We sell floor-care appliances to households and want a robot vacuum that also wipes the floor with a flat mop pad.
Our customers have mixed hard floors and low carpets, pets, and furniture with little room under it.

1. Volume: 100,000 a year.
2. Size: it turns on the spot between furniture legs 360 mm apart and passes under furniture 110 mm high. Soft parts that bend aside may reach further.
3. Mass: at most 3 kg empty. It carries 0.5 kg of water and dust: at least 0.4 litre of water and 0.25 litre of dust.
4. Cleaning: a dry strip at least 130 mm wide and a wet strip at least 250 mm wide. It sweeps 30 mm beyond its body, for corners.
5. Performance: 15 kPa of suction at a blocked intake, 35 minutes at full power, 0.25 m/s.
6. Floors: each driven wheel keeps contact over a 20 mm dip. With the mop off, it cleans carpet into which the wheels sink 4 mm.
7. Senses: it maps rooms in the dark, notices low objects before touching them, stops at stairs ahead, and feels a 5 N contact anywhere on its front half.
8. Dock: it must use our existing dock. This gives 19 V, 1 A through two contacts under the robot, 87 mm apart and 117.5 mm ahead of its turning centre, positive on the robot's right. A flat battery is full again in 8 hours.
9. Owner's care: emptying, washing and clearing hair need no tools. A full tank can be set on a table without leaking. With the dust container out, a 12 mm finger can't reach the fan. An ordinary screwdriver is enough to change the battery.
10. Maker: an appliance factory with its own tool room, plastics, rubber, press and assembly shops, and suppliers for castings, machining, extrusions, springs, foam, electronics and motors.

The designer's answer:

**What the brief loads onto the floor**

Empty mass plus payload is 2.46 + 0.5 = 2.96 kg, or 29 N. I allow a third of that, 9.7 N, as the push needed on carpet or with a wet cloth. On two wheels of 34 mm radius this is 9.7 × 0.034 / 2 = 0.165 N m each.

**Decisions**

1. **A round body, turning about its centre.** A D-shaped front reaches corners better. But to turn within 360 mm, its front corners must stay within 180 mm of the centre. With corners as far ahead as to the side, it can be only 180 × √2 = 255 mm wide. The two wheel wells alone span 265 mm. I choose a 320 mm circle with the wheels on its centre line, and a side brush for the corners. Its bristles reach 132 + 70 − 160 = 42 mm past the rim.

2. **Roller between the wheels, motors ahead of it.** The wells leave 189 mm between them. Motors 31 mm long, set inboard of the wheels, would cut this to about 127 mm and leave no room for roller ends and gears. So each 370-size motor lies ahead of its wheel, on the axis about which the wheel's arm swings. The roller's finned length is then 143 mm, and its gear case fills the space at the left end.

3. **Wheel drive.** Three spur stages, 12/44, 13/48 and 13/56, give 58:1. The 5,000 rpm motor turns the wheel at about 85 rpm, which is 0.3 m/s. Rated wheel torque is 0.2 N m against the 0.165 needed.
   - At the 0.9 N m peak the last mesh carries 0.9 / 0.0224 = 40 N on module 0.8 teeth. The gears alternate acetal and PA6.
   - The axle runs in two 688 ball bearings about 10 mm apart, and the wheel hangs about 10 mm inboard of the inner one. A 15 N wheel load puts about 30 N on that bearing, which is light for its size.

4. **Suspension.** The arm drops 34 degrees, which lowers the axle 25 mm. A long tension spring and the drive's own weight press the wheel down with an estimated 6.5 N. That is less than the wheel's share of the weight, so the robot stands on its upper stops at a fixed height. A switch trips only in the last 3 degrees, and the drives stop 2 s later, so a short dip doesn't halt it.

5. **Floating roller housing.** A fixed roller would dig in where the wheels sink into carpet. This housing swings on an axis 52 mm ahead of the roller, which can rise 5 mm and sink 1.4 mm. Ten silicone fins carry it on the floor. A 385-size motor through 7:1 gives about 1,300 rpm. A soft bellows joins the moving port to the fixed bin bay.

6. **Bin and tank drop in from above.** Both sit under one lid, held shut by magnets.
   - The bin reaches forward over the roller housing, and the tank wraps round its side and back.
   - The bin's outlet leans 4 degrees. Its gasket is squeezed 1.05 mm, so it meets the duct only in the last 1.05 / tan 4° = 15 mm and doesn't scrape on the way down.

7. **Pumped water and a floating mop.** A wick is simpler but keeps dripping while the robot is parked. A small diaphragm pump with check valves feeds two nozzles; whether these valves hold back the tank's water when it is off is to be tested. The mop hangs on four hooks under two foam pads, with 1 mm of lift and 0.5 mm of sink. A rigid plate would take weight off the driven wheels.

8. **Laser turret.** A ceiling camera is flatter but needs light. A turning laser head on an 80 mm deck brings the top to 100 mm, inside the limit. An object sensor behind the front window watches the floor ahead. Three cliff sensors cover the front and both sides.

9. **Battery.** Full power draws 6.2 A. Four 18650 cells of 3.5 Ah last 34 minutes, just too short. Eight would last, but weigh roughly 90 g more than four 21700 cells. Those hold 4.5 Ah: 4.5 / 6.2 = 0.73 h, or 43 minutes.

10. **Bumper.** It slides back 4 mm and swings 0.75 degrees each way about its nose, so a hit on the flank also reaches a switch. Two leaf springs return it.

**How the pieces are made at 100,000 a year**

- Structural plastics are injection moulded, with walls mostly 1.5 to 2 mm and 0.6 degrees of draft. Chassis and bumper are PC-ABS; shell, housings, bin and tank are ABS; the battery hatch is ABS V0; the wheel arms are glass-filled PA6.
- The roller guard's latches and the mop's hooks are formed by blades that rise through windows beneath them, so they need no slides. The faces along which the mould halves shut lean 3 degrees.
- Tyres are TPU moulded over their hubs. The roller's silicone is moulded over a ribbed aluminium extrusion that withstands the curing heat.
- Leaf springs and charging pads are stamped, and gaskets are die-cut.
- Motors, blower, pump, sensors, ranging module, battery, bearings and fasteners are bought.

**Wires and hoses**

- One board lies at the front with sockets along its edges. Two-wire jobs have different connector series where a wrong plug would do harm.
- Wires to the wheel arms, roller motor and bumper hang free where they cross a moving joint.
- Hoses run low at the back, from tank valve to pump to nozzles.

**Assembly and service**

1. Build the wheel drives, roller module, scanner, bin and tank on the bench.
2. Fit the chassis with charging pads, caster, tail roller, water fittings and cliff sensors.
3. Lay in the roller module and wheel drives, screw down the wheel housings and hook the springs.
4. Add switches, leaf springs, brush gearmotor, object sensor, speaker, pump, duct cover and blower, then the board.
5. Slide on the bumper, insert bin and tank, and screw the top shell and bumper strip from below.
6. Fit battery, hatch, roller, guard, side brush and mop.

For cleaning, the guard unclips and the roller tilts off its square drive. Two screws free the battery hatch.

**Check against the brief**

The changes called for in points 7 and 9 aren't yet in the model that follows. Both hold up its release.

1. Volume: moulded, stamped and die-cut pieces suit 100,000 a year. That the factory's machines keep up isn't shown; cycle times, mould cavities and assembly time have to be worked out.
2. Size: met, 320 mm across the body and 100 mm high. The side brush's soft arms reach 132 + 34 = 166 mm from the centre, inside the 180 mm.
3. Mass and payload: met, 2.46 kg empty with 0.5 kg carried; about 0.45 litre of water and 0.28 litre of dust ahead of the filter.
4. Cleaning widths: met, 143 mm dry and 42 mm beyond the rim. The cloth is 280 mm wide; whether two nozzles 52 mm apart wet 250 mm of it is to be tested.
5. Performance:
   - Speed met at the nominal 14.4 V, 0.3 m/s. At 12 V, with the pack nearly flat, at most 0.3 × 12 / 14.4 = 0.25 m/s is left, and rather less since the motor's droop under load doesn't shrink with the voltage, so that end isn't shown and is to be tested. The motor must still give about 4,100 rpm there, or the 58:1 ratio must come down. Run time met by calculation, 43 minutes.
   - Suction to be tested. The blower is rated at 25 kPa, but its 144 m/s tip speed gives 1.2 × 144² = 25 kPa only without losses.
6. Floors: travel met, 25 mm at the wheels and 5 mm at the roller. Carpet pick-up is to be tested.
7. Senses: mapping, object and stair sensing are provided and to be tested in rooms. The leaf springs need about 1.4 N in all at full travel; switches and friction add to this, so the 5 N limit is to be tested on the bumper. It is missed at the turret, which has no switch. The turret cap must ride on springs and close a switch below 5 N; its travel has to be worked out, since its legs stand only 1.5 mm from the turning head and the open lid leans on it.
8. Dock: contacts met, 2 × 43.5 = 87 mm apart and 117.5 mm ahead, positive on the right. Charging at 0.8 A takes 4.5 / 0.8 = 5.6 h plus the final taper; the 8 hours are to be tested.
9. Care: met for bin, tank, mop, roller, side brush and battery. Hair on the caster has to be picked out in place, because the caster is clipped in from inside. Fingers don't reach its pin, so this misses the brief: stem and roller pin must snap in from below and pull out by hand, with a grip to be tested. How fingers take hold has to be worked out, since the roller stands only 6.5 mm below its fork. The tail roller turns on a pressed pin and misses the brief too: that pin must also come out by hand. The tank valve's stem ends 0.4 mm inside its spigot, so a table can't push it open; that a full tank doesn't drip is to be tested. The grid over the fan inlet has openings of at most 8.4 mm, which keep out a 12 mm finger.

**Trade-offs I accept, save where a change is named**

- The turret has no contact switch, and it stands above the bumper. A low furniture edge can push on it until point 7 is put right.
- With a full tank and no mop the robot tips back onto its tail roller, which sits 4 mm off the floor.
- A square step above 6.5 mm meets the caster's fork before its roller.
- No cliff sensor looks backwards, so in reverse it could fall down stairs onto someone. Its software, which isn't in the model yet, must therefore let it back up only along the track it has driven since it was last switched on or lifted, and off the dock by one body length. This takes its tail at most 2 × 0.32 = 0.64 m from the dock, which the manual must keep at least 1 m away from stairs. How truly it keeps to its track in reverse is to be tested beside stairs; if it strays, the tail needs a cliff sensor.
- The roller has no speed sensor; a jam shows only as motor current.
- The bellows adds an estimated 2 N when the roller housing lifts, and its thin fold must be tested at a blocked intake.

design.py (build123d, millimetres) builds the pieces and their assembly, and ends with product, the parts list, where each made piece names the folder of its shop programs. Its other words: bodies: what moves as one, the first standing still; joins: how the copies of a body hold; joints: a tree, each at 0 in the pose drawn; stops: copies that meet at the end of a range; couples: gears, screws, belts and cables; rolls: how it runs on the floor; springs: their two ends; cables: drawn only; order: each copy with the way it comes from, and how far; show: about six seconds of the product at work; along: threaded on before the wire is fixed; bends: pressed aside as the other moves; limbs: a latch, tab or flap that bends as part of its piece; yearly: how many are made in a year; spec: the ratings, loads, sizes and flows of such a product; drives: what moves each axis; tools: tool points with their payload. Part 1 of 5:

FILE: design.py
"""Robot vacuum with mop pad, laser scanner and object sensor. It drives toward -y; its left side is +x."""
from functools import cache
from math import acos, atan2, cos, degrees, dist, hypot, pi, radians, sin, sqrt, tan

from build123d import *


# ---- Moulding and fastening
WALL, THIN, DRAFT = 2.0, 1.5, 0.6
PRESS, PIN_PRESS, SOFT_PRESS = 0.08, 0.02, 0.4  # on diameter: a press fit in plastic, on a thin steel pin, and in rubber
PLAY, GLUE = 0.2, 0.08  # on diameter: a running fit, a glued seat
PIN_HOLE, PIN_SLOT = 2.04, 0.4  # a gear pin's hole in its cover, and how much longer it is as a slot
RAMP = tan(radians(40))  # the back of a barb that a hand pulls open
LAND = 2.8  # the part of a moulded seat that has no draft
BIG, SMALL, TINY = 2.9, 2.2, 2.0  # thread-forming screws
PILOT = {BIG: 2.4, SMALL: 1.8, TINY: 1.6}
CLEAR = {BIG: 3.3, SMALL: 2.5, TINY: 2.1}
BOSS = {BIG: 6.0, SMALL: 4.6, TINY: 4.4}
BACKLASH = 0.16  # modules
COVE, SHUT = 0.75, 3.0  # the round in a moulding's inside corners; the lean of faces along which the mould's halves shut
GATE_GROOVE = (3.6, 2.4, 0.5)  # radius, width and depth of the ring in a cover that clears a cluster gear's gate
VESTIGE, HATCH_GATE, PANE_GATE = 0.5, 3.0, 6.0  # room over a trimmed gate; widths of two edge gates that lie in a seat
SUB = Mode.SUBTRACT

# ---- Body
BODY_R, HEIGHT = 160.0, 100.0
BELLY_Z, BELLY_R, BELLY_Y, BELLY_SLOPE = 10.0, 114.0, 14.0, 9.0  # flat middle, conical rim
FLOOR_Z = BELLY_Z + WALL
NOSE_R, TAIL_R = 141.5, 155.8
SHOULDER = [(141.0, 6.0), (148.0, 11.5), (148.0, 14.6), (154.5, 19.5)]  # where the chassis widens behind the bumper
FLANGE_R, FLANGE_Z, RIM_Z = 148.5, 19.4, 21.4
RIM_NOTCHES, RIM_NOTCH = (15.5, 38.0), (6.0, 3.6)  # angles and size of the windows in the flange
CASE_SCREWS = [(46, -134), (-46, -134), (121, -77), (-121, -77), (141.5, 14), (-141.5, 14), (-88, -21)]
CASE_SCREWS += [(66, 135), (-66, 135)]  # under the mop
TUBE_D, TUBE_BORE, TUBE_Z = 10.4, 7.3, 60.0
LABEL = [(-4, -77.5), (65, -77.5), (73, -69), (73, -22), (-4, -22)]
CAP_BULGE = (-94.0, -83.5, 7.0, 8.0)  # x0, x1, y, radius: the bulge beside the roller's end cap

# ---- Top shell and lid
SKIRT_R, SKIRT_Z0, SKIRT_Z1 = 158.6, 16.6, 72.5
SKIRT_END = [(148.5, 12.0), (158.0, 17.8)]
DECK_R, DECK_Z, DECK_Y = 151.0, 80.0, 9.0
REAR_DECK_Z, COLLAR_Z = 74.5, 60.0
GRILLE_ROWS, GRILLE_Z, GRILLE_PITCH, GRILLE_SLOT = 7, 32.0, 4.0, 1.8
GRILLE_COLUMNS = [(29, 44), (46, 61), (63, 78)]
KNUCKLE_R, KNUCKLE_X = 2.75, (130.0, 140.0)
HINGE_Y, HINGE_Z = DECK_Y + 3, DECK_Z - KNUCKLE_R
MAGNETS, MAGNET, MAGNET_Z = [(74, 121), (106, 93)], (8.0, 2.0), 76.0  # two pairs hold the lid shut over a full tank
KEYS, KEY_D, KEY_PEGS = [(-11, -108), (11, -108)], 12.0, [(-24, -108), (24, -108)]

# ---- Bumper
BUMPER_Z0, CREASE_Z, BUMPER_Z1, LIP_R, LIP_Z = 17.5, 25.0, 70.5, 150.0, 77.4
BUMPER_IN, BUMPER_END, BUMPER_TRAVEL = 157.5, 4.5, 4.0
BUMPER_SWING = 0.75  # degrees each way about the nose: a hit on the flank moves that end 2 in and 4 back
STRIP_IN, STRIP_OUT, STRIP_Z0, STRIP_Z1 = 146.0, 157.2, 16.0, 19.1
STRIP_SCREW_R, STRIP_SCREW_ANGLES = 152.0, (8.8, 33.7, 61.0, 88.4)
STRIP_WELL, STRIP_SLOT = (4.7, 1.7), 1.0  # all holes but the front two are this much longer toward the nose, for the shrinkage
LEDGES = [(12.0, 145.5), (50.0, 145.5), (91.0, 151.5)]  # angle, inner radius
WINDOW_Z, MOUTH, MOUTH_BEVEL, PANE, PANE_Y = 45.0, (97.0, 34.0), 1.2, (74.0, 22.0), -150.0
WALL_SENSOR = (-30.0, 50.0, 16.0, 8.0)  # y, z, length, height; on the right side
LEAF_ROOT, LEAF_HEADING, LEAF_Z = (57.0, -127.0), 24.0, 34.0
LEAF_T, LEAF_H, LEAF_FOOT, LEAF_STANDOFF = 0.4, 8.0, 8.0, 6.0
LEAF_KEY, LEAF_KEY_D, LEAF_HEEL = 5.2, 2.0, 7.8  # a peg keeps the foot from turning about its screw
LEAF_KINK, LEAF_TIP, LEAF_BEND_R = (9.0, -7.0), (5.0, 40.0), 2.0  # (length, angle)
BUMP_SWITCH, BUMP_SWITCH_Z, PUSHER_X = (71.0, -121.0), 29.5, 82.5
SWITCH, SWITCH_HOLES, SWITCH_TAB = (12.8, 6.4, 5.8), 6.5, 5.1  # Omron D2F size, for 2 mm screws
LEVER_L, LEVER_FREE = 17.0, 12  # length and angle; its tip trips the switch after about 2 of its 3 mm

# ---- Sensors and contacts
CLIFF_R, CLIFF_ANGLES, CLIFF_Z, CLIFF_LENS, CLIFF_EAR = 144.0, (0, 78, -78), 18.0, (16.0, 5.4), 14.0
CLIFF_TOP = 27.0
PAD_AT, PAD_Z, PAD_TILT, PAD, PAD_T = (43.5, -117.5), 12.4, 8.5, (17.5, 18.0), 0.4
PAD_SEAT, PAD_TAB, PAD_BARB = (23.5, 25.0), 6.0, 0.5
EYE_POSTS, EYE_Z, EYE = [(-28, -130), (28, -130)], 36.0, (66.0, 8.0, 17.0)
EYE_Y = -142.5
SPEAKER_ANGLE, SPEAKER_R, SPEAKER_Z, SPEAKER_D, SPEAKER_MAGNET = 14.0, 149.6, 44.0, 28.0, 15.0  # it stands behind the grille's first column

# ---- Caster
CASTER_AT, SOCKET_R, SOCKET_Z, STEM_Z = (0.0, -115.0), 24.0, 33.0, 51.0
CASTER_R, CASTER_W, TRAIL = 12.5, 20.0, 5.0
FORK_R, FORK_Z, FORK_ROOF, STEM_D = 23.0, (6.5, 15.0, 28.8), 27.0, 4.0
TAIL_AT, TAIL_D, TAIL_W, TAIL_PIN = (146.0, 8.0), 8.0, 10.6, 18.0  # y, z; with a full tank and no mop the robot runs on this roller
TAIL_GAP = 0.5  # at each end, which clears the gate's vestige

# ---- Drive wheels
WHEEL_R, WHEEL_W, WHEEL_X, RIM_R, TREAD_BLOCKS, TREAD_DEPTH = 34.0, 20.0, 106.0, 29.0, 18, 2.0
PIVOT_Y, PIVOT_Z, ARM_X, ARM_DROP = -49.0, 45.0, 117.2, 34.0
ARM_DEPTH, SLEEVE_R, SLEEVE_L, ARM_BOTTOM = 10.3, 14.1, 26.0, -22.5
WHEEL_STAGES = [(0.5, 12, 44), (0.6, 13, 48), (0.8, 13, 56)]  # module, pinion, wheel
SHIFT, FIRST_GEAR_ANGLE = 0.25, -38.0
LEVEL_A, LEVEL_B = (1.9, 5.9), (6.4, 10.0)
AXLE_D, SQUARE, AXLE_SHOULDER, AXLE_END = 8.0, 5.5, -5.2, -14.0
ARM_SCREWS = [(-7.6, 7.6), (21.5, -20.0), (43.5, 15.5), (72.0, 2.0)]
HORN, HORN_R, TRUNNION_D = (-6.8, 24.3), 3.0, 6.0
THRUST_RIBS, DROP_PIN = (25, -45, -100), (-10.5, 20.5)  # the ribs bear on the well's inboard wall; the pin reaches the drop switch in the last 7 degrees
WELL = (94.5, 132.3, -64.0, 39.5)
WELL_MOUTH = [(94.5, -49.5), (130.2, -49.5), (132.3, -40), (132.3, 21), (121, 21), (121, 39.5), (94.5, 39.5)]
HOOD_Z, HOOD_STEP, HOOD_SLOT = (62.6, 71.0), -38.0, (121.5, 130.5, -62.5, 26.0)
HOOD_SCREWS = [(110, -71.2), (139.5, -9), (139.5, 28)]
DROP_SWITCH, SPRING_D, SPRING_WIRE = (108.0, -39.8), 5.8, 0.7
WHEEL_MOTOR = (24.4, 30.8, 2.0, 17.0)  # 370 size: diameter, length, shaft, hole spacing

# ---- Roller module
ROLLER_Y, ROLLER_R, ROLLER_X = 7.0, 19.3, (-70.0, 77.0)
ROLLER_Z = ROLLER_R  # the fins carry the floating housing on the floor
FINS, FIN_TWIST, FIN_PHASE, CORE_D, SLEEVE_WALL = 10, 62.0, 0.0, 22.0, 1.8
CORE_WALL, CORE_RIBS, CORE_RIB, SLEEVE_SLOT = 1.2, 6, (1.6, 0.6), (29.5, 5.0, 2.0)  # rib: width, height; slot: from the middle, length, width
TUNNEL_R, TUNNEL_X, DECK_FLANGE = 20.5, (-71.3, 78.0), (-82.0, 78.0, -20.8, 43.0)
FLOAT_Y, FLOAT_Z, FLOAT_X, FLOAT_PIN = -45.0, 30.0, (-3.0, 68.0), 5.0
FLOAT_SINK, FLOAT_LIFT = 1.5, 5.6  # degrees: the fins follow the floor 1.4 down and 5 up
PIVOT_CAP_T = 4.0
PORT, PORT_Y = (46.0, 16.0, 32.0), 34.5  # width, height, middle
GUARD_X, GUARD_MOUTH = (-82.0, 92.0), (-70.5, 77.5, -11.0, 25.0)
GUARD_SHOE = [(-18.0, 10.0), (8.0, 6.4), (38.0, 6.4), (43.0, 10.0)]
GUARD_LIP, LATCH_X, LATCH_W = (-74.0, 81.0, -14.0, 36.5), (-51.0, 57.0), 13.0
SCRAPER_SCREWS, SCRAPER_Z = [(3 + 47.5 * (k - 1.5), 30.8) for k in range(4)], 2.6
ROLLER_MOTOR, ROLLER_MOTOR_AT = (27.7, 38.0, 2.3, 16.0), (-21.0, 45.0)  # 385 size
ROLLER_STAGES = [(0.6, 12, 42), (0.7, 12, 30), (0.7, 30, 24)]
CASE_DEPTH, CASE_EARS, CASE_LID_SCREWS = 10.0, [(27.0, 34.0), (-18.6, 22.0)], [(-30.0, 37.5), (9.5, 52.0), (-7.0, 26.0)]

# ---- Side brush
BRUSH_AT, BRUSH_R, BRUSH_ARM_R, BRUSH_ANGLE, BRUSH_HUB_D = (-94.0, -93.0), 70.0, 34.0, 10.0, 21.0
BRUSH_KNEE, BRUSH_DROOP, BRUSH_ARM_Z = 27.5, 20.0, (4.0, 6.6)  # from this radius the arms slope down by this angle
BRUSH_BOSS, DOME_AT, DOME_R, DOME_Z = (12.0, 9.6, 24.0, 16.0), (-92.0, -70.0), 70.0, 7.4
BRUSH_MOTOR_AT, BRUSH_EARS, BRUSH_EAR_Z = (-90.5, -81.0), [(-83.0, -106.0), (-109.0, -84.0)], 25.0

# ---- Battery
HATCH, HATCH_SCREWS, HATCH_TAB_Z = (-74.5, -16.5, -99.0, -23.3), [(-12.5, -78.5), (-12.5, -29.7)], 14.4
TONGUES = [(-37.0, 12.1), (-90.0, 15.3)]  # y, z
PACK, PACK_AT, PACK_Z, PACK_ROOF = (47.0, 72.0, 44.0), (-42.3, -61.0), 14.5, 60.3  # four wrapped 21700 cells with their board at the side
PACK_PAD = (20.0, 50.0, 2.5)  # foam that the hatch squeezes to 1.8
PACK_PLUG_AT, PACK_PLUG, PACK_RIBS = (-69.8, -60.0), (5.3, 15.9, 22.0), (-72.0, -32.0)  # the plug hangs in the bay, behind the hatch

# ---- Bin, tank, blower and pump
BIN, BIN_FRONT, BIN_Z, BIN_STEP, BIN_TOP = (-62.0, 54.0, 48.0, 97.5), 16.0, 13.0, 55.0, 76.0
BIN_INLET, BIN_OUTLET = (*PORT[:2], 36.0), (31.0, 17.0, 27.5)  # width, height, middle
BIN_RIM, LID_SEAL_T, LID_SEAL_W = BIN_TOP - 1, 1.5, 3.5  # the foam is squeezed by a third
BIN_MIDDLE, BIN_HINGE, BIN_KNUCKLE_R, BIN_LUGS = (BIN[0] + BIN[1]) / 2, (BIN[3] + 2.7, BIN_RIM), 2.3, (28.0, 38.0, 47.5)  # lugs and ears, from the middle
CATCH_Z, CATCH_W, CATCH_H, BIN_LATCH_W, BIN_LATCH_Z = 58.0, 10.0, 1.3, 26.0, 50.0
FLAP, FLAP_Z, FLAP_GLUED = (50.0, 24.0, 0.6), 38.0, 4.0
MOUTH_FRAME, MOUTH_SILL = (72.0, 27.5, 1.6), 23.0
OUTLET_X, OUTLET_LEAN, OUTLET_T, OUTLET_SQUEEZE = 54.4, 4.0, 3.5, 1.05  # the outlet's face is a wedge: its gasket meets the duct in the last 15 mm
FILTER, FILTER_X, FILTER_PLEATS, FILTER_FACE = (45.0, 60.0, 14.0), 45.0, 16, 3.5
FILTER_GASKET_T, FILTER_SQUEEZE, SPONGE_T = 2.0, 0.6, 5.0  # gasket and sponge are stuck on the cartridge's rim, and are changed with it
TANK_R, TANK_GAP, TANK_Z, FILL_AT, FILL_D = 148.5, (2.2, 5.5), 18.0, (-100.0, 72.0), 20.0
PLUG_TAB, PLUG_HEADING, SCOOP = (12.0, 10.0), 57.0, (24.0, 16.0, 7.5)
BAY_X, BAY_Y, BAY_Z, TANK_RESTS = 59.4, BIN[2] - 2.8, 50.0, [(-112, 72), (-76, 62), (-60, 118), (14, 134)]
FAN_AT, FAN_R, DUCT_W, DUCT_Z, FAN_INLET = (96.0, 75.0), 32.5, 38.0, 38.0, 28.0
FAN_SCREW_R, FAN_SCREW_ANGLES = 37.0, (100, 224, 315)
PUMP_AT, PUMP_POST, PUMP_Z = (69.0, 118.0), (80.0, 126.0), 30.0
VALVE_AT, DRIPS = (30.0, 124.0), [(26.0, 109.0), (-26.0, 109.0)]

# ---- Mop; it floats on two foam pads, so that the wheels keep the robot's weight
MOP_X, MOP_Y, MOP_R, MOP_T = 140.0, 43.0, 159.5, 3.0
MOP_SINK, MOP_LIFT, MOP_PADS, MOP_PAD = 0.5, 1.0, [(62.0, 97.0), (-62.0, 97.0)], (22.0, 6.0)
MOP_CLIPS, MOP_CLIP_Z = [(119.0, 62.0, 0), (-119.0, 62.0, 180), (48.0, 133.0, 90), (-48.0, 133.0, 90)], 14.5  # x, y, facing
HOOK_W, HOOK_SLOT = 8.2, 7.6  # a hook's width at its root, and its slot's
MOP_TAPES, MOP_TAPE = [(s * x, y) for x, y in ((33.0, 52.0), (99.0, 52.0), (40.0, 120.0)) for s in (1, -1)], (64.0, 10.0, 0.8)  # four hold the leading edge

# ---- Laser scanner
SCAN_AT, SCAN_TURN, SCAN_Z, SCAN_RIM, SCAN_R, SCAN_REACH = (0.0, -36.0), -25.0, 63.0, 72.4, 34.0, 46.0
SCAN_EARS, SCAN_TEETH, SCAN_TEETH_R = [(-20, 33.5), (-20, -33.5), (40, 23), (40, -23)], 15, 24.6
HEAD_R, HEAD_Z, ROTOR_Z, DRUM_R, BELT_Z, BELT_D, PULLEY_R = 30.5, 96.0, 73.2, 29.0, 75.0, 1.5, 7.0
HEAD_POSTS, RANGER_SCREWS = [(25.0, a) for a in (30, 150, 90)], [(-16.0, 4.0), (16.0, 4.0)]
OPTICS_Z, OPTICS = 87.0, [(-11.0, 7.0), (11.0, 10.0)]  # x, diameter: laser and lens
TURRET_R, TURRET_EDGE, TURRET_LEG_R, TURRET_LEGS = 38.5, 2.0, 35.0, (45, 135, 225, 315)
SCAN_MOTOR = (24.4, 12.3, 2.0, 16.0)  # 300 size

# ---- Main board
BOARD_Z, BOARD_T = 63.0, 1.6
BOARD = [(-100, -77), (-64, -77), (-64, -40), (-37, -40), (-37, -77), (-20, -77), (-20, -84), (58, -84), (58, -77), (100, -77), (100, -98), (66, -127), (-66, -127), (-100, -98)]
BOARD_SCREWS, BOARD_RESTS = [(-68, -106), (68, -106), (-22, -110), (22, -110), (60, -93)], [(-68, -88), (-19, -91), (-50, -45)]


def polar(r, angle, about=(0, 0)):
    return (about[0] + r * cos(radians(angle)), about[1] + r * sin(radians(angle)))


def ahead(r, angle):
    """A point on the rim, angle degrees to the left of straight ahead."""
    return polar(r, angle - 90)


def heading(a, b):
    return degrees(atan2(b[1] - a[1], b[0] - a[0]))


def apex(a, ra, b, rb):
    """The point ra from a and rb from b, left of the line from a to b."""
    d = dist(a, b)
    return polar(ra, heading(a, b) + degrees(acos((ra * ra + d * d - rb * rb) / (2 * ra * d))), a)


def turned(p, angle, about=(0, 0)):
    return polar(dist(p, about), heading(about, p) + angle, about)


def spot(place, x, y):
    """Where a point of a placed sketch lies in plan."""
    return tuple((place * Pos(x, y)).position)[:2]


def centres(stage):
    return stage[0] * (stage[1] + stage[2]) / 2


def meshed(at, phase, teeth, other, other_teeth):
    """The angle at which a gear at other meshes with one at at."""
    line = heading(at, other)
    return line + 180 - 180 / other_teeth + (line - phase) * teeth / other_teeth


SIDES = (1, -1)
STRIP_SCREWS = [ahead(STRIP_SCREW_R, s * a) for s in SIDES for a in STRIP_SCREW_ANGLES]
FAN_SCREWS = [polar(FAN_SCREW_R, a, FAN_AT) for a in FAN_SCREW_ANGLES]
AXLE = (-PIVOT_Y, WHEEL_R - PIVOT_Z)  # gear centres in the arm, from its pivot
FIRST_GEAR = polar(centres(WHEEL_STAGES[0]), FIRST_GEAR_ANGLE)
SECOND_GEAR = apex(FIRST_GEAR, centres(WHEEL_STAGES[1]), AXLE, centres(WHEEL_STAGES[2]))
WHEEL_MOTOR_SCREWS = [polar(WHEEL_MOTOR[3] / 2, FIRST_GEAR_ANGLE + s * 90) for s in SIDES]
ROLLER_AT = (ROLLER_Y, ROLLER_Z)
ROLLER_CLUSTER = polar(centres(ROLLER_STAGES[0]), 0, ROLLER_MOTOR_AT)
ROLLER_IDLER = apex(ROLLER_CLUSTER, centres(ROLLER_STAGES[1]), ROLLER_AT, centres(ROLLER_STAGES[2]))
ROLLER_MOTOR_SCREWS = [polar(ROLLER_MOTOR[3] / 2, s * 90, ROLLER_MOTOR_AT) for s in SIDES]
SCAN_MOTOR_SCREWS = [(SCAN_REACH, s * SCAN_MOTOR[3] / 2) for s in SIDES]
SCAN_PLACE = Pos(*SCAN_AT) * Rot(0, 0, SCAN_TURN)
SCAN_POSTS = [spot(SCAN_PLACE, *p) for p in SCAN_EARS]
CLIFF_PLACES = [Rot(0, 0, a) * Pos(0, -CLIFF_R) for a in CLIFF_ANGLES]
PAD_PLACES = [Pos(s * PAD_AT[0], PAD_AT[1], PAD_Z) for s in SIDES]
CLIP_PLACES = [Pos(x, y) * Rot(0, 0, a) for x, y, a in MOP_CLIPS]
CATCH_PLACE = Pos(BIN_MIDDLE, BIN_FRONT) * Rot(0, 0, 270)
SLEEVE_BORE = 2 * (SLEEVE_R - (ARM_X - WELL[0]) * tan(radians(DRAFT))) + PLAY
BUMPER_PIVOT = (0, STRIP_SCREWS[0][1])
OUTLET_PLACE = Pos(OUTLET_X, FAN_AT[1], BIN_OUTLET[2]) * Rot(0, OUTLET_LEAN, 0)
LEAF_PLACE = Pos(*LEAF_ROOT) * Rot(0, 0, LEAF_HEADING)
ALONG_X, ALONG_Y = Plane.YZ.location, Plane.XZ.location  # sketch (y, z) and rise along +x; sketch (x, z) and rise along -y
FLIP = Rot(180, 0, 0)
SPEAKER_PLACE = Rot(0, 0, SPEAKER_ANGLE) * Pos(SPEAKER_R, 0, SPEAKER_Z) * Rot(0, -DRAFT, 0) * ALONG_X


# ---- Sketches and features that many pieces use
def rect(x0, x1, y0, y1, r=0.0, grow=0.0):
    """A rectangle between these limits, with corners of radius r, grown all round."""
    with BuildSketch() as sketch:
        with Locations(((x0 + x1) / 2, (y0 + y1) / 2)):
            w, h = abs(x1 - x0) + 2 * grow, abs(y1 - y0) + 2 * grow
            RectangleRounded(w, h, r + grow) if r and r + grow > 0 else Rectangle(w, h)
    return sketch.sketch


def centred(w, h, r=0.0, at=(0, 0), grow=0.0):
    return rect(at[0] - w / 2, at[0] + w / 2, at[1] - h / 2, at[1] + h / 2, r, grow)


def figure(points=(), discs=(), r=0.0, grow=0.0):
    """A polygon and discs (centre, radius) as one outline, its corners rounded by r, grown all round."""
    with BuildSketch() as sketch:
        if points:
            turn = sum(a[0] * b[1] - a[1] * b[0] for a, b in zip(points, [*points[1:], points[0]]))
            Polygon(*(points if turn > 0 else points[::-1]), align=None)
        for at, radius in discs:
            with Locations(at):
                Circle(radius)
        if r:
            fillet(corners(sketch.face()), r)
        if grow:
            offset(amount=grow)
    return sketch.sketch


def oval(at, toward, d, stretch):
    """A slot d wide and by stretch longer, which points toward that place."""
    with BuildSketch() as sketch:
        with Locations(at):
            SlotCenterToCenter(stretch, d, rotation=heading(at, toward))
    return sketch.sketch


def corners(face):
    """The vertices at which an outline turns sharply."""
    found = []
    for v in face.vertices():
        ways = [e.tangent_at(t) for e in face.edges() for t in (0, 1) if (e.position_at(t) - Vector(v)).length < 1e-4]
        if abs(ways[0].dot(ways[1])) < 0.9995:
            found.append(v)
    return found


def pad(outline, z0, z1, draft=DRAFT):
    """The outline, at its size at z0, extruded to z1; it narrows on the way by the draft."""
    face = outline.faces()[0]
    solid = Solid.extrude(face.moved(Pos(0, 0, z0)), (0, 0, z1 - z0))
    if not draft:
        return solid
    sides = [f for f in solid.faces() if abs(f.normal_at().Z) < 0.5]
    return solid.draft(sides, Plane((0, 0, z0), z_dir=(0, 0, 1 if z1 > z0 else -1)), draft)


def block(x0, x1, y0, y1, z0, z1, draft=0.0):
    return pad(rect(x0, x1, y0, y1), z0, z1, draft)


def peg(at, z0, z1, d, draft=DRAFT):
    """A round of diameter d at z0, which narrows toward z1 by the draft."""
    plane, h = Plane((*at, z0), x_dir=(1, 0, 0), z_dir=(0, 0, 1 if z1 > z0 else -1)), abs(z1 - z0)
    return Solid.make_cone(d / 2, d / 2 - h * tan(radians(draft)), h, plane) if draft else Solid.make_cylinder(d / 2, h, plane)


def rod(at, z0, z1, d):
    return peg(at, z0, z1, d, 0)


def spun(profile, at=(0, 0), angle=360):
    """A profile of (radius, z) revolved about the upright through at."""
    face = Face(Wire.make_polygon([(r, 0, z) for r, z in profile]))
    return Solid.revolve(face, angle, Axis.Z).moved(Pos(*at))


def bore(at, z0, z1, d, lead=0.3, draft=0.0):
    """A hole from z0 to z1, with a lead-in chamfer at z0."""
    way = 1 if z1 > z0 else -1
    return spun([(0, z0), (d / 2 + lead, z0), (d / 2, z0 + way * lead), (d / 2 - abs(z1 - z0) * tan(radians(draft)), z1), (0, z1)], at)


def bearing_seat(at, z0, z1, d, fit=-PRESS):
    """A bore from z0 that leads in with draft, and fits over its last LAND."""
    way, r = 1 if z1 > z0 else -1, (d + fit) / 2
    return spun([(0, z0), (r + 0.4, z0), (r + 0.1, z0 + way * 0.3), (r, z1 - way * LAND), (r, z1), (0, z1)], at)


def post(at, tip, root, screw):
    """A screw boss, at its size at the tip."""
    return peg(at, tip, root, BOSS[screw], -DRAFT)


def pilot(at, tip, end, screw):
    """The cored hole of a boss, as deep toward end as a core pin can stand."""
    return bore(at, tip, tip + max(min(end - tip, 10 * PILOT[screw]), -10 * PILOT[screw]), PILOT[screw], draft=DRAFT)


def ring(outer, inner, z0, z1):
    """A wall between two outlines, which thins from z0 to z1."""
    return pad(outer, z0, z1) - pad(inner, z0, z1, -DRAFT)


def rounded(solid, end, r=COVE):
    """This solid, with the edges of its lowest (0) or highest (-1) face rounded."""
    return solid.solid().fillet(r, solid.faces().sort_by(Axis.Z)[end].edges())


def roots(piece, z):
    """The edges in which walls, ribs and bosses meet the piece's flat faces at this height."""
    flats = piece.faces().filter_by(Plane.XY).filter_by_position(Axis.Z, z - 0.01, z + 0.01)
    return ShapeList(e for face in flats for e in face.edges() if piece.part.distance_to(e @ 0.5 + face.normal_at() * 0.5) < 0.05)


def both(*solids):
    """These and their mirror images on the robot's other side."""
    return [*solids, *(s.mirror(Plane.YZ) for s in solids)]


def handed(shape, plane=Plane.YZ):
    with BuildPart() as piece:
        mirror(shape, about=plane)
    return piece.part


def gear_outline(module, teeth, shift):
    """Involute teeth of 20 degrees, the first on +x."""
    pitch, involute = module * teeth / 2, lambda a: tan(a) - a
    base, tip, root = pitch * cos(radians(20)), pitch + module * (0.95 + shift), pitch - module * (1.25 - shift)
    half = lambda r: degrees((pi / 2 + 2 * shift * tan(radians(20)) - BACKLASH / 2) / teeth + involute(radians(20)) - involute(acos(min(base / r, 1))))
    radii = (root, (max(base, root) + tip) / 2, tip)
    edges = []
    for k in range(teeth):
        at = 360 * k / teeth
        rising, falling = [polar(r, at - half(r)) for r in radii], [polar(r, at + half(r)) for r in radii[::-1]]
        edges += [Edge.make_three_point_arc(*rising), Edge.make_line(rising[2], falling[0]), Edge.make_three_point_arc(*falling),
                  Edge.make_line(falling[2], polar(root, at + 360 / teeth - half(root)))]
    return Face(Wire(edges))


def gate_groove(at, face):
    """The ring in a cover in which the vestige of a gear's gate runs free."""
    r, width, depth = GATE_GROOVE
    return spun([(r - width / 2, face), (r + width / 2, face), (r + width / 2 - 0.2, face + depth), (r - width / 2 + 0.2, face + depth)], at)


def groove_backing(at, top):
    """Keeps the cover's wall even over that ring."""
    r, width, depth = GATE_GROOVE
    return peg(at, top, top + depth, 2 * r + width + 2 * THIN, 30)


def gear_room(stage, shift=-SHIFT):
    """The inside radius of a gear case round this stage's wheel."""
    return stage[0] * (stage[2] / 2 + 1 + shift) + 0.8


# ---- Chassis
def plan(inset=0.0):
    """The chassis seen from below: a nose inside the bumper, and a tail inside the rear wall."""
    with BuildSketch() as sketch:
        with BuildLine():
            left = [(sqrt(NOSE_R ** 2 - SHOULDER[0][1] ** 2), SHOULDER[0][1]), *SHOULDER[1:-1], (sqrt(TAIL_R ** 2 - SHOULDER[-1][1] ** 2), SHOULDER[-1][1])]
            right = [(-x, y) for x, y in left]
            ThreePointArc(right[0], (0, -NOSE_R), left[0])
            Polyline(*left)
            ThreePointArc(left[-1], (0, TAIL_R), right[-1])
            Polyline(*right[::-1])
        make_face()
        with Locations(BRUSH_AT):
            Circle(BRUSH_BOSS[0] + 1)
        if inset:
            offset(amount=-inset, kind=Kind.INTERSECTION)
    return sketch.sketch


@cache
def dish(rise=0.0, blend=0.0):
    """All that lies above the underside's flat middle and conical rim, or above a skin rise inside them; blend: a radius between the two."""
    far = BODY_R + 30
    with BuildPart() as cone:
        with BuildSketch(Plane.XZ) as section:
            Polygon((0, BELLY_Z), (BELLY_R, BELLY_Z), (far, BELLY_Z + (far - BELLY_R) * tan(radians(BELLY_SLOPE))), (far, HEIGHT), (0, HEIGHT), align=None)
            if blend:
                fillet(section.vertices().sort_by_distance((BELLY_R, BELLY_Z))[0], blend)
        revolve()
    return cone.part.moved(Pos(0, BELLY_Y, rise) * Rot(0, 0, 90))


@cache
def belly(rise=0.0):
    """The same with the side brush's boss, the dome and the pads' seats."""
    r0, z0, r1, z1 = BRUSH_BOSS
    with BuildPart() as skin:
        add(dish())
        add(spun([(0, z0), (r0, z0), (r1 + 4, z1 + 4 * (z1 - z0) / (r1 - r0)), (0, z1 + 10)], BRUSH_AT))
        add(Solid.make_sphere(DOME_R, Plane((*DOME_AT, DOME_Z + DOME_R), x_dir=(0, 0, 1), z_dir=(1, 0, 0))) & block(-BODY_R, 0, -BODY_R, 0, 0, RIM_Z))
        add([pad(centred(*PAD_SEAT, 6), 0, 5, -25).moved(place * Rot(-PAD_TILT, 0, 0)) for place in PAD_PLACES])
    return skin.part.moved(Pos(0, 0, rise))


def flange_outline(inset=0.0):
    with BuildSketch() as sketch:
        Circle(FLANGE_R - inset)
        add([rect(s * NOSE_R, s * 154.6, -13, 8, 2, -inset) for s in SIDES])
        tongue = STRIP_SCREWS[0][0] - BOSS[SMALL] / 2 - 0.25  # the bumper swings about this, which lies between its two front bosses
        add(rect(-tongue, tongue, BUMPER_PIVOT[1] - 1.3, -NOSE_R, 0.5, -inset))
        add(rect(-BODY_R, BODY_R, SHOULDER[1][1] + 0.5 - inset, BODY_R), mode=SUB)
    return sketch.sketch


@cache
def chassis_room(rise, inset):
    """The inside of the tub, rise above its underside and inset from its rim."""
    return belly(rise) & pad(plan(inset), RIM_Z + 1, 0)


def well_room(grow, z0, z1, draft=DRAFT):
    return pad(rect(*WELL, 3, grow), z0, z1, draft)


def hatch_outline(grow=0.0, r=3):
    return rect(*HATCH, r, grow)


def hatch_seat():
    """The hatch's opening, with a notch that clears its gate."""
    return hatch_outline(0.2, 1.5) + centred(HATCH_GATE + 2, 2 * VESTIGE, at=(PACK_AT[0], HATCH[3]))


def duct_outline(grow=0.0):
    x, y, r = *FAN_AT, DUCT_W / 2 + grow
    return figure([(BAY_X - 0.5, y - r), (x, y - r), (x, y + r), (BAY_X - 0.5, y + r)], [(FAN_AT, r)])


def outlet_seat(z):
    """Where the duct's sloping face, on which the bin's gasket bears, lies at this height."""
    return OUTLET_X + OUTLET_T - OUTLET_SQUEEZE + (z - BIN_OUTLET[2]) * tan(radians(OUTLET_LEAN))


def side_view(points, y0, y1):
    """A polygon of (x, z), from y0 to y1."""
    return pad(figure(points), -y0, -y1, 0).moved(ALONG_Y)


def front_view(points, x0, x1):
    """A polygon of (y, z), from x0 to x1."""
    return pad(figure(points), x0, x1, 0).moved(ALONG_X)


def saddle_x(k):
    """The faces of the saddle that carries the roller housing's k-th trunnion."""
    return sorted(FLOAT_X[k] + (2 * k - 1) * v for v in (1.6, 4.0))


def cap_screw(k):
    return (sum(saddle_x(k)) / 2, FLOAT_Y - 8)


def switch_holes(at):
    return [(at[0] + s * SWITCH_HOLES / 2, at[1]) for s in SIDES]


def chassis_bosses():
    """Place, height and screw of each boss that stands on the floor."""
    bosses = [((s * x, y), PIVOT_Z, BIG) for s in SIDES for x, y in HOOD_SCREWS]
    bosses += [(p, DUCT_Z, BIG) for p in FAN_SCREWS] + [(p, BRUSH_EAR_Z, BIG) for p in BRUSH_EARS]
    bosses += [(p, EYE_Z, BIG) for p in EYE_POSTS] + [(PUMP_POST, PUMP_Z, BIG)]
    bosses += [(cap_screw(k), FLOAT_Z + FLOAT_PIN / 2 + PLAY, BIG) for k in (0, 1)]
    bosses += [((s * LEAF_ROOT[0], LEAF_ROOT[1]), LEAF_Z, BIG) for s in SIDES]
    bosses += [(p, BUMP_SWITCH_Z, TINY) for s in SIDES for p in switch_holes((s * BUMP_SWITCH[0], BUMP_SWITCH[1]))]
    bosses += [(spot(place, CLIFF_EAR, 0), CLIFF_TOP, SMALL) for place in CLIFF_PLACES]
    return bosses + [(p, BOARD_Z, SMALL) for p in BOARD_SCREWS]


def floor_at(p):
    """The height of the floor's inside."""
    if p[1] < 9 and hypot(*p) > NOSE_R - WALL:
        return RIM_Z
    if dist(p, CASTER_AT) < SOCKET_R:
        return SOCKET_Z + WALL
    return FLOOR_Z + max(dist(p, (0, BELLY_Y)) - BELLY_R, 0) * tan(radians(BELLY_SLOPE))


def footed(solid):
    """This wall, with a round where it stands on the floor; the round stops short of the floor's hollows."""
    box = solid.bounding_box()
    ground = pad(rect(box.min.X, box.max.X, box.min.Y, box.max.Y, 0, 2 * COVE), 0, BAY_Z, 0) - dish(WALL - 0.06, 10)
    joined = (ground + solid).solid()
    rounds = joined.fillet(COVE, new_edges(ground, solid, combined=joined)) - ground
    hollows = [rod(DOME_AT, 0, HEIGHT, 60), rod(BRUSH_AT, 0, HEIGHT, 2 * BRUSH_BOSS[2])] + [pad(centred(*PAD_SEAT, 6, grow=2), -PAD_Z, HEIGHT, 0).moved(place) for place in PAD_PLACES]
    near = [hollow for hollow in hollows if hollow.distance_to(solid) < COVE]
    return rounds - near + solid if near else rounds


def chassis_frame():
    """All that stands on the floor."""
    low, mouth_w, guide_z = 5.0, BIN_INLET[0] / 2 + 8, 44.0
    wells = [footed(wall) - room for wall, room in zip(both(well_room(WALL, BELLY_Z - 1, PIVOT_Z)), both(well_room(0, BELLY_Z - 1, PIVOT_Z, -DRAFT)))]
    wells += both(block(WELL[1] + 0.6, WELL[1] + 3, PIVOT_Y - 6, PIVOT_Y + 6, low, PIVOT_Z, DRAFT))  # widen the trunnions' bearings
    socket = peg((0, 0), low, SOCKET_Z + WALL, 2 * (SOCKET_R + WALL) + 0.2).moved(Pos(*CASTER_AT) * Rot(0, 0, 90))
    wells += [footed(pad(hatch_outline(1.6), low, PACK_ROOF + 1.8)), footed(socket), peg(CASTER_AT, SOCKET_Z, STEM_Z, 8.5)]
    bosses = [peg(p, low, TUBE_Z, TUBE_D + 0.2) for p in CASE_SCREWS] + [post(p, z, low, screw) for p, z, screw in chassis_bosses()]
    bosses += [peg(p, low, HATCH_TAB_Z + WALL, 14.5) for p in HATCH_SCREWS] + [post(p, HATCH_TAB_Z + 10, low, BIG) for p in HATCH_SCREWS] + [peg(p, PACK_ROOF, BOARD_Z, 3) for p in BOARD_RESTS]
    # walls of the bin bay, and the duct from the bin to the blower
    seat = block(BIN[1], BAY_X + 0.4, BAY_Y, BIN[3] + 4, low, DUCT_Z, DRAFT) - side_view([(outlet_seat(z), z) for z in (0, BAY_Z)] + [(0, BAY_Z), (0, 0)], 0, BODY_R)
    duct = (seat + pad(duct_outline(2.2), low, DUCT_Z)) - (pad(duct_outline(), DUCT_Z, low) - block(BIN[1], BAY_X + 0.4, 0, BODY_R, low, BIN_Z + 5))
    mouth = block(BIN[1], BAY_X + 1, FAN_AT[1] - BIN_OUTLET[0] / 2 - 0.5, FAN_AT[1] + BIN_OUTLET[0] / 2 + 0.5, DUCT_Z, BIN_Z + 5, DRAFT)
    bay = [footed(block(-WELL[1] - 8, BAY_X - 1, BAY_Y, BAY_Y + 2.2, low, BAY_Z, DRAFT)) - block(-mouth_w, mouth_w, 0, BODY_R, MOUTH_SILL, HEIGHT, -DRAFT), footed(duct) - mouth]
    bay += both(block(MOUTH_FRAME[0] / 2 - 0.1, MOUTH_FRAME[0] / 2 + 2.1, BAY_Y - 0.4, BAY_Y + 1.2, low, BAY_Z - 5, DRAFT))  # these locate the mouth frame
    # ribs that carry bin and tank, ramps that lead the bin to its seat, and two ribs that stiffen the floor
    ribs = [block(x - 0.7, x + 0.7, BIN[2] + 4, BIN[3] - 4, low, BIN_Z) for x in (BIN[0] + 12, BIN[1] - 12)]
    ribs += [block(BIN[0] - 1.9, BIN[0] + 0.65, BIN[2] + 6, BIN[3] - 6, low, guide_z, DRAFT) - side_view([(BIN[0] + 1, guide_z - 12), (BIN[0] + 1, guide_z), (BIN[0] - 0.8, guide_z)], 0, BODY_R)]
    ramp = front_view([(BIN[3] - 1, guide_z - 12), (BIN[3] - 1, guide_z), (BIN[3] + 3.4, guide_z)], -BODY_R, BODY_R)
    ribs += [block(x - 1, x + 1, BIN[3] - 0.65, BIN[3] + TANK_GAP[1] - 0.5, low, guide_z, DRAFT) - ramp for x in (BIN_MIDDLE - 36, BIN_MIDDLE + 14)]
    ribs += [block(x - 0.8, x + 0.8, y - 7, y + 7, low, TANK_Z, DRAFT) for x, y in TANK_RESTS]
    ribs += [block(8, WELL[0] - 1, -62.8, -61.2, low, FLOOR_Z + 6, DRAFT), block(59.2, 60.8, -104, -62, low, FLOOR_Z + 6, DRAFT)]
    ribs += both(block(WELL[1] + 1, WELL[1] + 4.5, -38, -28, low, CLIFF_TOP - 0.5, DRAFT))  # webs between the wheel wells and the cliff sensors' pockets
    ribs += [block(-WELL[0] + 1, x, y - 4.6, y + 4.6, low, PIVOT_Z - 1, DRAFT) for x, y in CASE_SCREWS[6:7]]  # joins the screw tube beside the right well fully to its wall
    ribs += [pad(centred(*CLIFF_LENS, 1.5, grow=2.4), CLIFF_Z, low, 0).moved(place) for place in CLIFF_PLACES[1:]]  # the feet of these pockets
    ribs += both(block(-1.5, 1.5, 0, LEAF_HEEL - 0.8, low, LEAF_Z, DRAFT).moved(LEAF_PLACE), peg((0, LEAF_KEY), LEAF_Z, LEAF_Z + 1.6, LEAF_KEY_D, 3).moved(LEAF_PLACE))
    seats = [peg(VALVE_AT, low, TANK_Z - 1.2, 16.5), block(SPEAKER_R - 1.4, SPEAKER_R, 1 - SPEAKER_D / 2, SPEAKER_D / 2 - 1, SPEAKER_Z, low, -DRAFT).moved(Rot(0, 0, SPEAKER_ANGLE))]
    seats += [block(-3, 3.6, -6, 6, low, MOP_CLIP_Z).moved(place) for place in CLIP_PLACES]
    seats += [block(*saddle_x(k), FLOAT_Y - 7, FLOAT_Y + 5.5, low, FLOAT_Z + FLOAT_PIN / 2 + PLAY, DRAFT) for k in (0, 1)]
    with BuildPart() as frame:
        add(wells + bosses + bay + ribs + seats)
        add(belly(WALL / 2) & (pad(plan(THIN / 2), 0, BOARD_Z + 1, 0) + pad(flange_outline(0.1), FLANGE_Z + 1, BOARD_Z + 1, 0)), mode=Mode.INTERSECT)
    return frame.part


def bumper_notch(x, y):
    """The slot in the flange in which one of the bumper's bosses travels."""
    reach, side, swing = BOSS[SMALL] / 2 + 0.06, 1 if x > 0 else -1, radians(BUMPER_SWING) * (y - BUMPER_PIVOT[1])
    return pad(rect(x - side * (reach + 0.15 + swing), x + side * (reach + 8), y - reach - (6 if y < -20 else 0), y + reach + BUMPER_TRAVEL, 1), FLANGE_Z - 1, RIM_Z + 1, 0)


DECK_EDGE = GUARD_SHOE[0][0] - 0.9  # the front edge of the roller's opening, on which the sunk housing lies


def clip_slot():
    """A mop hook's slot, with a funnel below and a level seat above."""
    mouth = centred(2.4, HOOK_SLOT, at=(-0.4, 0))
    return pad(mouth, BELLY_Z, MOP_CLIP_Z, 0) + pad(mouth, MOP_CLIP_Z - 0.9, BELLY_Z + 1, -45) + block(-3, 3.6, -6, 6, MOP_CLIP_Z, MOP_CLIP_Z + 1)


def tail_cheek():
    (y, z), r, x = TAIL_AT, 2.8, TAIL_W / 2 + TAIL_GAP
    cheek = pad(figure([(y - r, z), (y + r, z), (y + r + 1, RIM_Z), (y - r - 1, RIM_Z)], [(TAIL_AT, r)]), x - 1, x + 4, 0).moved(ALONG_X)
    return (cheek & block(x, x + 2.9, 0, BODY_R, z - r, RIM_Z, -DRAFT)) - belly(WALL / 2)


@cache
def make_chassis():
    low, hatch_x = 5.0, HATCH[0]
    bulge_x0, bulge_x1, bulge_y, bulge_r = CAP_BULGE
    with BuildPart() as chassis:
        add([chassis_room(0, 0) & block(-BODY_R, BODY_R, -BODY_R, BODY_R, 0, RIM_Z), pad(flange_outline(), FLANGE_Z, RIM_Z, 0),
             rod((bulge_y, BELLY_Z + bulge_r - 2), bulge_x0, bulge_x1, 2 * bulge_r).moved(ALONG_X) & block(-BODY_R, 0, -BODY_R, BODY_R, 0, BELLY_Z + 1)])
        room = chassis_room(WALL, THIN).solid()
        add(room.fillet(COVE, room.edges().filter_by(lambda e: e.length > TAIL_R and (e @ 0.5).Y > MOP_Y and hypot((e @ 0.5).X, (e @ 0.5).Y) > TANK_R and (e @ 0.5).Z < RIM_Z)), mode=SUB)
        add([chassis_frame(), *both(tail_cheek())] + [pad(centred(*CLIFF_LENS, 1.5, grow=2.4), CLIFF_Z, CLIFF_TOP).moved(place) for place in CLIFF_PLACES])
        # openings of wheels, roller, caster, side brush and battery
        cuts = [*both(pad(figure(WELL_MOUTH), 0, RIM_Z, 0)), pad(rect(*GUARD_X, DECK_EDGE + 0.4, GUARD_SHOE[-1][0] + 1.5, 2, 0.4), 0, FLOOR_Z + 1, 0)]
        rebate = turned((DECK_EDGE + 0.47, FLOOR_Z), -FLOAT_SINK, (FLOAT_Y, FLOAT_Z))[1]
        cuts += [block(DECK_FLANGE[0] - 0.4, DECK_FLANGE[1] + 0.4, DECK_FLANGE[2] - 0.8, DECK_EDGE + 2.5, rebate, FLOOR_Z + 1), rod(TAIL_AT, -TAIL_PIN / 2, TAIL_PIN / 2, 2 - PIN_PRESS).moved(ALONG_X)]
        cuts += [rounded(peg(CASTER_AT, low, SOCKET_Z, 2 * SOCKET_R + 0.2), -1), bore(CASTER_AT, SOCKET_Z, STEM_Z, STEM_D + PLAY), rod(BRUSH_AT, 0, RIM_Z, 11)]
        cuts += [pad(hatch_seat(), 0, RIM_Z, 0) - belly(WALL + 0.3), rounded(pad(hatch_outline(-0.8), low, PACK_ROOF), -1), pad(centred(*PACK_PLUG[:2], at=PACK_PLUG_AT, grow=0.1), PACK_ROOF, BOARD_Z, 0)]
        cuts += [pad(hatch_tab(p, 0.15), HATCH_TAB_Z, 0, -DRAFT) for p in HATCH_SCREWS] + [pilot(p, HATCH_TAB_Z, HATCH_TAB_Z + 10, BIG) for p in HATCH_SCREWS]
        for y, z in TONGUES:
            cuts += [block(hatch_x - 3, hatch_x - 0.2, y - 6, y + 6, z - 0.1, BOARD_Z), block(hatch_x - 0.2, hatch_x + 2, y - 6, y + 6, low, z + 2.6)]
        # bearings of the swing arms and of the roller housing
        cuts += both(rod((PIVOT_Y, PIVOT_Z), WELL[0] - 4, WELL[0] + 1, SLEEVE_BORE).moved(ALONG_X), rod((PIVOT_Y, PIVOT_Z), WELL[1] - 1, WELL[1] + 4, TRUNNION_D + PLAY).moved(ALONG_X))
        slot = figure([(FLOAT_Y + s * (FLOAT_PIN + PLAY) / 2, FLOAT_Z + h) for s, h in ((-1, 0), (1, 0), (1, 4), (-1, 4))], [((FLOAT_Y, FLOAT_Z), (FLOAT_PIN + PLAY) / 2)])
        cuts += [pad(slot, saddle_x(k)[0] - 1, saddle_x(k)[1] + 1, 0).moved(ALONG_X) for k in (0, 1)]
        add(cuts, mode=SUB)
        add([block(hatch_x + 0.4, PACK_AT[0] - PACK[0] / 2 - 0.3, y - 0.7, y + 0.7, PACK_ROOF + 0.5, PACK_Z + 16, DRAFT * 0.85) for y in PACK_RIBS])
        # screw holes, and the notches in which the bumper's bosses travel
        holes = [peg(p, low, TUBE_Z - WALL, TUBE_BORE + 0.2) for p in CASE_SCREWS] + [rod(p, TUBE_Z - WALL, TUBE_Z, CLEAR[BIG]) for p in CASE_SCREWS]
        holes += [pilot(p, z, floor_at(p), screw) for p, z, screw in chassis_bosses()] + [bumper_notch(*p) for p in STRIP_SCREWS]
        holes += [pad(centred(*RIM_NOTCH, 0.5, (0, -NOSE_R - 0.4 - RIM_NOTCH[1] / 2)), FLANGE_Z, RIM_Z, 0).moved(Rot(0, 0, s * a)) for s in SIDES for a in RIM_NOTCHES]
        # seats of sensors, contacts, speaker, water fittings and mop clips; the recess of the rating label
        holes += [pad(centred(*CLIFF_LENS, 1.5, grow=g), z0, z1, draft).moved(place) for place in CLIFF_PLACES for g, z0, z1, draft in ((0.1, CLIFF_Z - 3, CLIFF_Z + 2, 0), (0.8, CLIFF_Z + 2, SOCKET_Z + 3, -DRAFT))]
        holes += [block(-PAD_TAB / 2 - 0.1, PAD_TAB / 2 + 0.1, y - 0.65, y + 0.65, -4, 8).moved(place) for place in PAD_PLACES for y in pad_tabs()]
        holes += [clip_slot().moved(place) for place in CLIP_PLACES]
        holes += [rod((0, 0), 1, -3, SPEAKER_MAGNET + 0.2).moved(SPEAKER_PLACE), peg(VALVE_AT, FLOOR_Z, TANK_Z, 13.1, -DRAFT), *(rod(p, low, FLOOR_Z, 4.1) for p in DRIPS)]
        holes += [block(0, 10, -1.8, 1.8, FLOOR_Z + 1, TANK_Z, -DRAFT).moved(Pos(*VALVE_AT))]
        add(holes + [pad(figure(LABEL, r=1), BELLY_Z, BELLY_Z + 0.3, 0)], mode=SUB)
        # the round-ended surrounds of the cliff lenses, and the seams round the pads' bezels
        seam = pad(centred(*PAD_SEAT, 6, grow=-0.2), -0.1, 0.4, 0) - pad(centred(*PAD_SEAT, 6, grow=-0.7), -0.1, 0.4, 0)
        add([pad(centred(CLIFF_LENS[0] + 3.4, CLIFF_LENS[1] + 0.6, 2.9), CLIFF_Z - 1, CLIFF_Z + 0.5, 0).moved(place) for place in CLIFF_PLACES], mode=SUB)
        add([seam.moved(place * Rot(-PAD_TILT, 0, 0)) for place in PAD_PLACES], mode=SUB)
    return chassis.part


def hatch_tab(at, grow=0.0):
    r = 5.2 + grow
    return figure([(HATCH[1] - 1, at[1] - r), (at[0], at[1] - r), (at[0], at[1] + r), (HATCH[1] - 1, at[1] + r)], [(at, r)])

@cache
def make_battery_hatch():
    x0 = HATCH[0]
    with BuildPart() as hatch:
        add((belly(0) & pad(hatch_outline(r=1.5), 0, RIM_Z, 0)) - belly(WALL))
        add([pad(hatch_tab(p), BELLY_Z, HATCH_TAB_Z) for p in HATCH_SCREWS])
        # ribs under the battery, and the tongues
        ribs = [block(PACK_AT[0] - PACK[0] / 2, PACK_AT[0] + PACK[0] / 2, y - 0.6, y + 0.6, 0, PACK_Z) for y in (-84, -61, -36)]
        ribs += [block(x0, x0 + 2.5, y - 5, y + 5, 0, z + 1.6) for y, z in TONGUES]
        add([rib & belly(WALL / 2) for rib in ribs] + [block(x0 - 2, x0, y - 5, y + 5, z, z + 1.6) for y, z in TONGUES])
        add([rod(CASTER_AT, 0, RIM_Z, 2 * SOCKET_R + 0.4)] + [rod(p, 0, HATCH_TAB_Z - THIN, 6.8) for p in HATCH_SCREWS] + [rod(p, 0, RIM_Z, CLEAR[BIG]) for p in HATCH_SCREWS], mode=SUB)
    return hatch.part


def make_battery_pad():
    with BuildPart() as cushion:
        with BuildSketch():
            RectangleRounded(*PACK_PAD[:2], 2)
        extrude(amount=PACK_PAD[2])
    return cushion.part


def make_tail_roller():
    r, half = TAIL_D / 2, TAIL_W / 2
    with BuildPart() as roller:
        with BuildSketch(Plane.XZ):
            with BuildLine():
                ThreePointArc((r - 0.7, -half), (r, 0), (r - 0.7, half))
                Polyline((r - 0.7, half), (1 + PLAY / 2, half), (1 + PLAY / 2, -half), (r - 0.7, -half))
            make_face()
        revolve()
    return roller.part


def pad_tabs():
    """Where the two tabs of a charging pad stand."""
    reach = (PAD[1] / 2 + 1.0) * cos(radians(PAD_TILT))
    return (-reach, reach)


def strip_section(start, way, moves, t):
    """The side view of a bent strip, t thick to the left of a line that leaves start at the angle way.
    moves: lengths, and bends as (angle, inside radius)."""
    right, left, at = [], [], start
    for move in moves:
        across = lambda p, a: polar(t, a + 90, p)
        if isinstance(move, tuple):
            angle, r = move
            side = 90 if angle > 0 else -90
            centre = polar(r + t * (angle > 0), way + side, at)
            stations = [(turned(at, angle * f, centre), way + angle * f) for f in (0, 0.5, 1)]
            right.append(Edge.make_three_point_arc(*(p for p, _ in stations)))
            left.append(Edge.make_three_point_arc(*(across(*s) for s in stations)))
            at, way = stations[-1]
        else:
            end = polar(move, way, at)
            right.append(Edge.make_line(at, end))
            left.append(Edge.make_line(across(at, way), across(end, way)))
            at = end
    ends = [Edge.make_line(a.position_at(f), b.position_at(f)) for a, b, f in ((right[0], left[0], 0), (right[-1], left[-1], 1))]
    return Face(Wire(right + left + ends))


PAD_CORNER, PAD_ROOT, PAD_BEND_R, PAD_NECK, PAD_HEAD = 3.0, 0.4, 0.4, 2.0, 2.5


@cache
def make_charging_pad():
    """The face lies along the sloping seat; both tabs stand upright, and their barbs catch above the floor."""
    face = Rot(-PAD_TILT, 0, 0) * Pos(0, 0, -PAD_T)
    with BuildPart() as contact:
        add(pad(centred(*PAD, PAD_CORNER), 0, PAD_T, 0).moved(face))
        for s in SIDES:  # tabs
            angle, base = 90 + s * PAD_TILT, face * Rot(0, 0, 90 - s * 90) * Pos(0, PAD[1] / 2)
            add(pad(strip_section((0, 0), 0, [PAD_ROOT, (angle, PAD_BEND_R), PAD_NECK], PAD_T), -PAD_TAB / 2, PAD_TAB / 2, 0).moved(base * ALONG_X))
            barb = figure([(-PAD_TAB / 2 - PAD_BARB, 0), (PAD_TAB / 2 + PAD_BARB, 0), (PAD_TAB / 2 - PAD_BARB, PAD_HEAD), (PAD_BARB - PAD_TAB / 2, PAD_HEAD)])
            add(pad(barb, 0, PAD_T, 0).moved(base * Pos(0, PAD_ROOT, PAD_BEND_R + PAD_T) * Rot(angle, 0, 0) * Pos(0, PAD_NECK, -PAD_BEND_R - PAD_T)))
    return contact.part


# ---- Top shell, lid and turret
def tank_outline(grow=0.0):
    """The tank lies to the right of the bin and behind it."""
    with BuildSketch() as sketch:
        Circle(TANK_R + grow)
        x, y, end = BIN[0] - TANK_GAP[0] + grow, BIN[3] + TANK_GAP[1] - grow, BAY_X - 0.8 + grow
        Polygon((-BODY_R, BIN[2] - grow), (-BODY_R, BODY_R), (end, BODY_R), (end, y), (x, y), (x, BIN[2] - grow), align=None, mode=Mode.INTERSECT)
        with Locations(CASE_SCREWS[-1]):
            Circle(TUBE_D / 2 + 1.3 - grow, mode=SUB)
        fillet(corners(sketch.face()), 3)
    return sketch.sketch


def bay_outline(grow=0.0):
    with BuildSketch() as sketch:
        add(tank_outline(0.8 + grow))
        add(rect(BIN[0] - 3, BAY_X, BIN_FRONT - 3.4, BIN[3] + 12, 2, grow))
    return sketch.sketch


def rear_body(inset):
    """The outside of the rear wall and deck, or a skin inset inside it."""
    lean = (SKIRT_Z1 - SKIRT_Z0) * tan(radians(DRAFT))
    r, top = SKIRT_R - inset, REAR_DECK_Z - 0.9 * inset
    drum = spun([(0, SKIRT_Z0), (r, SKIRT_Z0), (r - lean, SKIRT_Z1 - inset / 2), (r - 4 + inset / 2, top), (0, top)])
    if inset == WALL:
        drum = drum.fillet(WALL / 2, drum.edges().filter_by(GeomType.CIRCLE).sort_by(Axis.Z)[1:])
    (x0, y0), (x1, y1) = SKIRT_END
    reach = (x1 + 10, y1 + 10 * (y1 - y0) / (x1 - x0))
    left = [(x0, y0 + inset * 1.15), (reach[0], reach[1] + inset * 1.15), (reach[0], BODY_R + 5)]
    return drum.moved(Rot(0, 0, -90)) & pad(figure(left + [(-x, y) for x, y in left[::-1]]), SKIRT_Z0, DECK_Z)


def grille_slots():
    return [pad(rect(y0, y1, z - GRILLE_SLOT / 2, z + GRILLE_SLOT / 2), BODY_R + 2, 128, DRAFT / 2).moved(ALONG_X)
            for y0, y1 in GRILLE_COLUMNS for z in (GRILLE_Z + k * GRILLE_PITCH for k in range(GRILLE_ROWS))]


def float_stop_z():
    return turned(ROLLER_CLUSTER, FLOAT_LIFT, (FLOAT_Y, FLOAT_Z))[1] + gear_room(ROLLER_STAGES[0]) + THIN


def lid_angle():
    """Open, the lid leans on the turret cap's rounded edge, 23 from its hinge."""
    edge = (SCAN_AT[1] + TURRET_R - 0.1 - TURRET_EDGE, HEIGHT - TURRET_EDGE)
    return round(heading((HINGE_Y, HINGE_Z), edge) - 90 + degrees(acos((KNUCKLE_R + TURRET_EDGE) / dist((HINGE_Y, HINGE_Z), edge))), 1)


LID_OPEN = lid_angle()


def jamb_y(z):
    """The front of the post in which the rear wall ends, inside the bumper; it leans, since the mould's halves shut along it."""
    return SKIRT_END[0][1] - 0.2 - (z - SKIRT_Z0) * tan(radians(SHUT))


def jamb():
    (x, y), z0, z1 = SKIRT_END[0], SKIRT_Z0, REAR_DECK_Z
    return side_view([(x, z0), (x + 1.3, z0), (x + 0.7, z1), (x - 0.6, z1)], 0, BODY_R) & front_view([(jamb_y(z0), z0), (y + 1.8, z0), (y + 1.8, z1), (jamb_y(z1), z1)], 0, BODY_R)
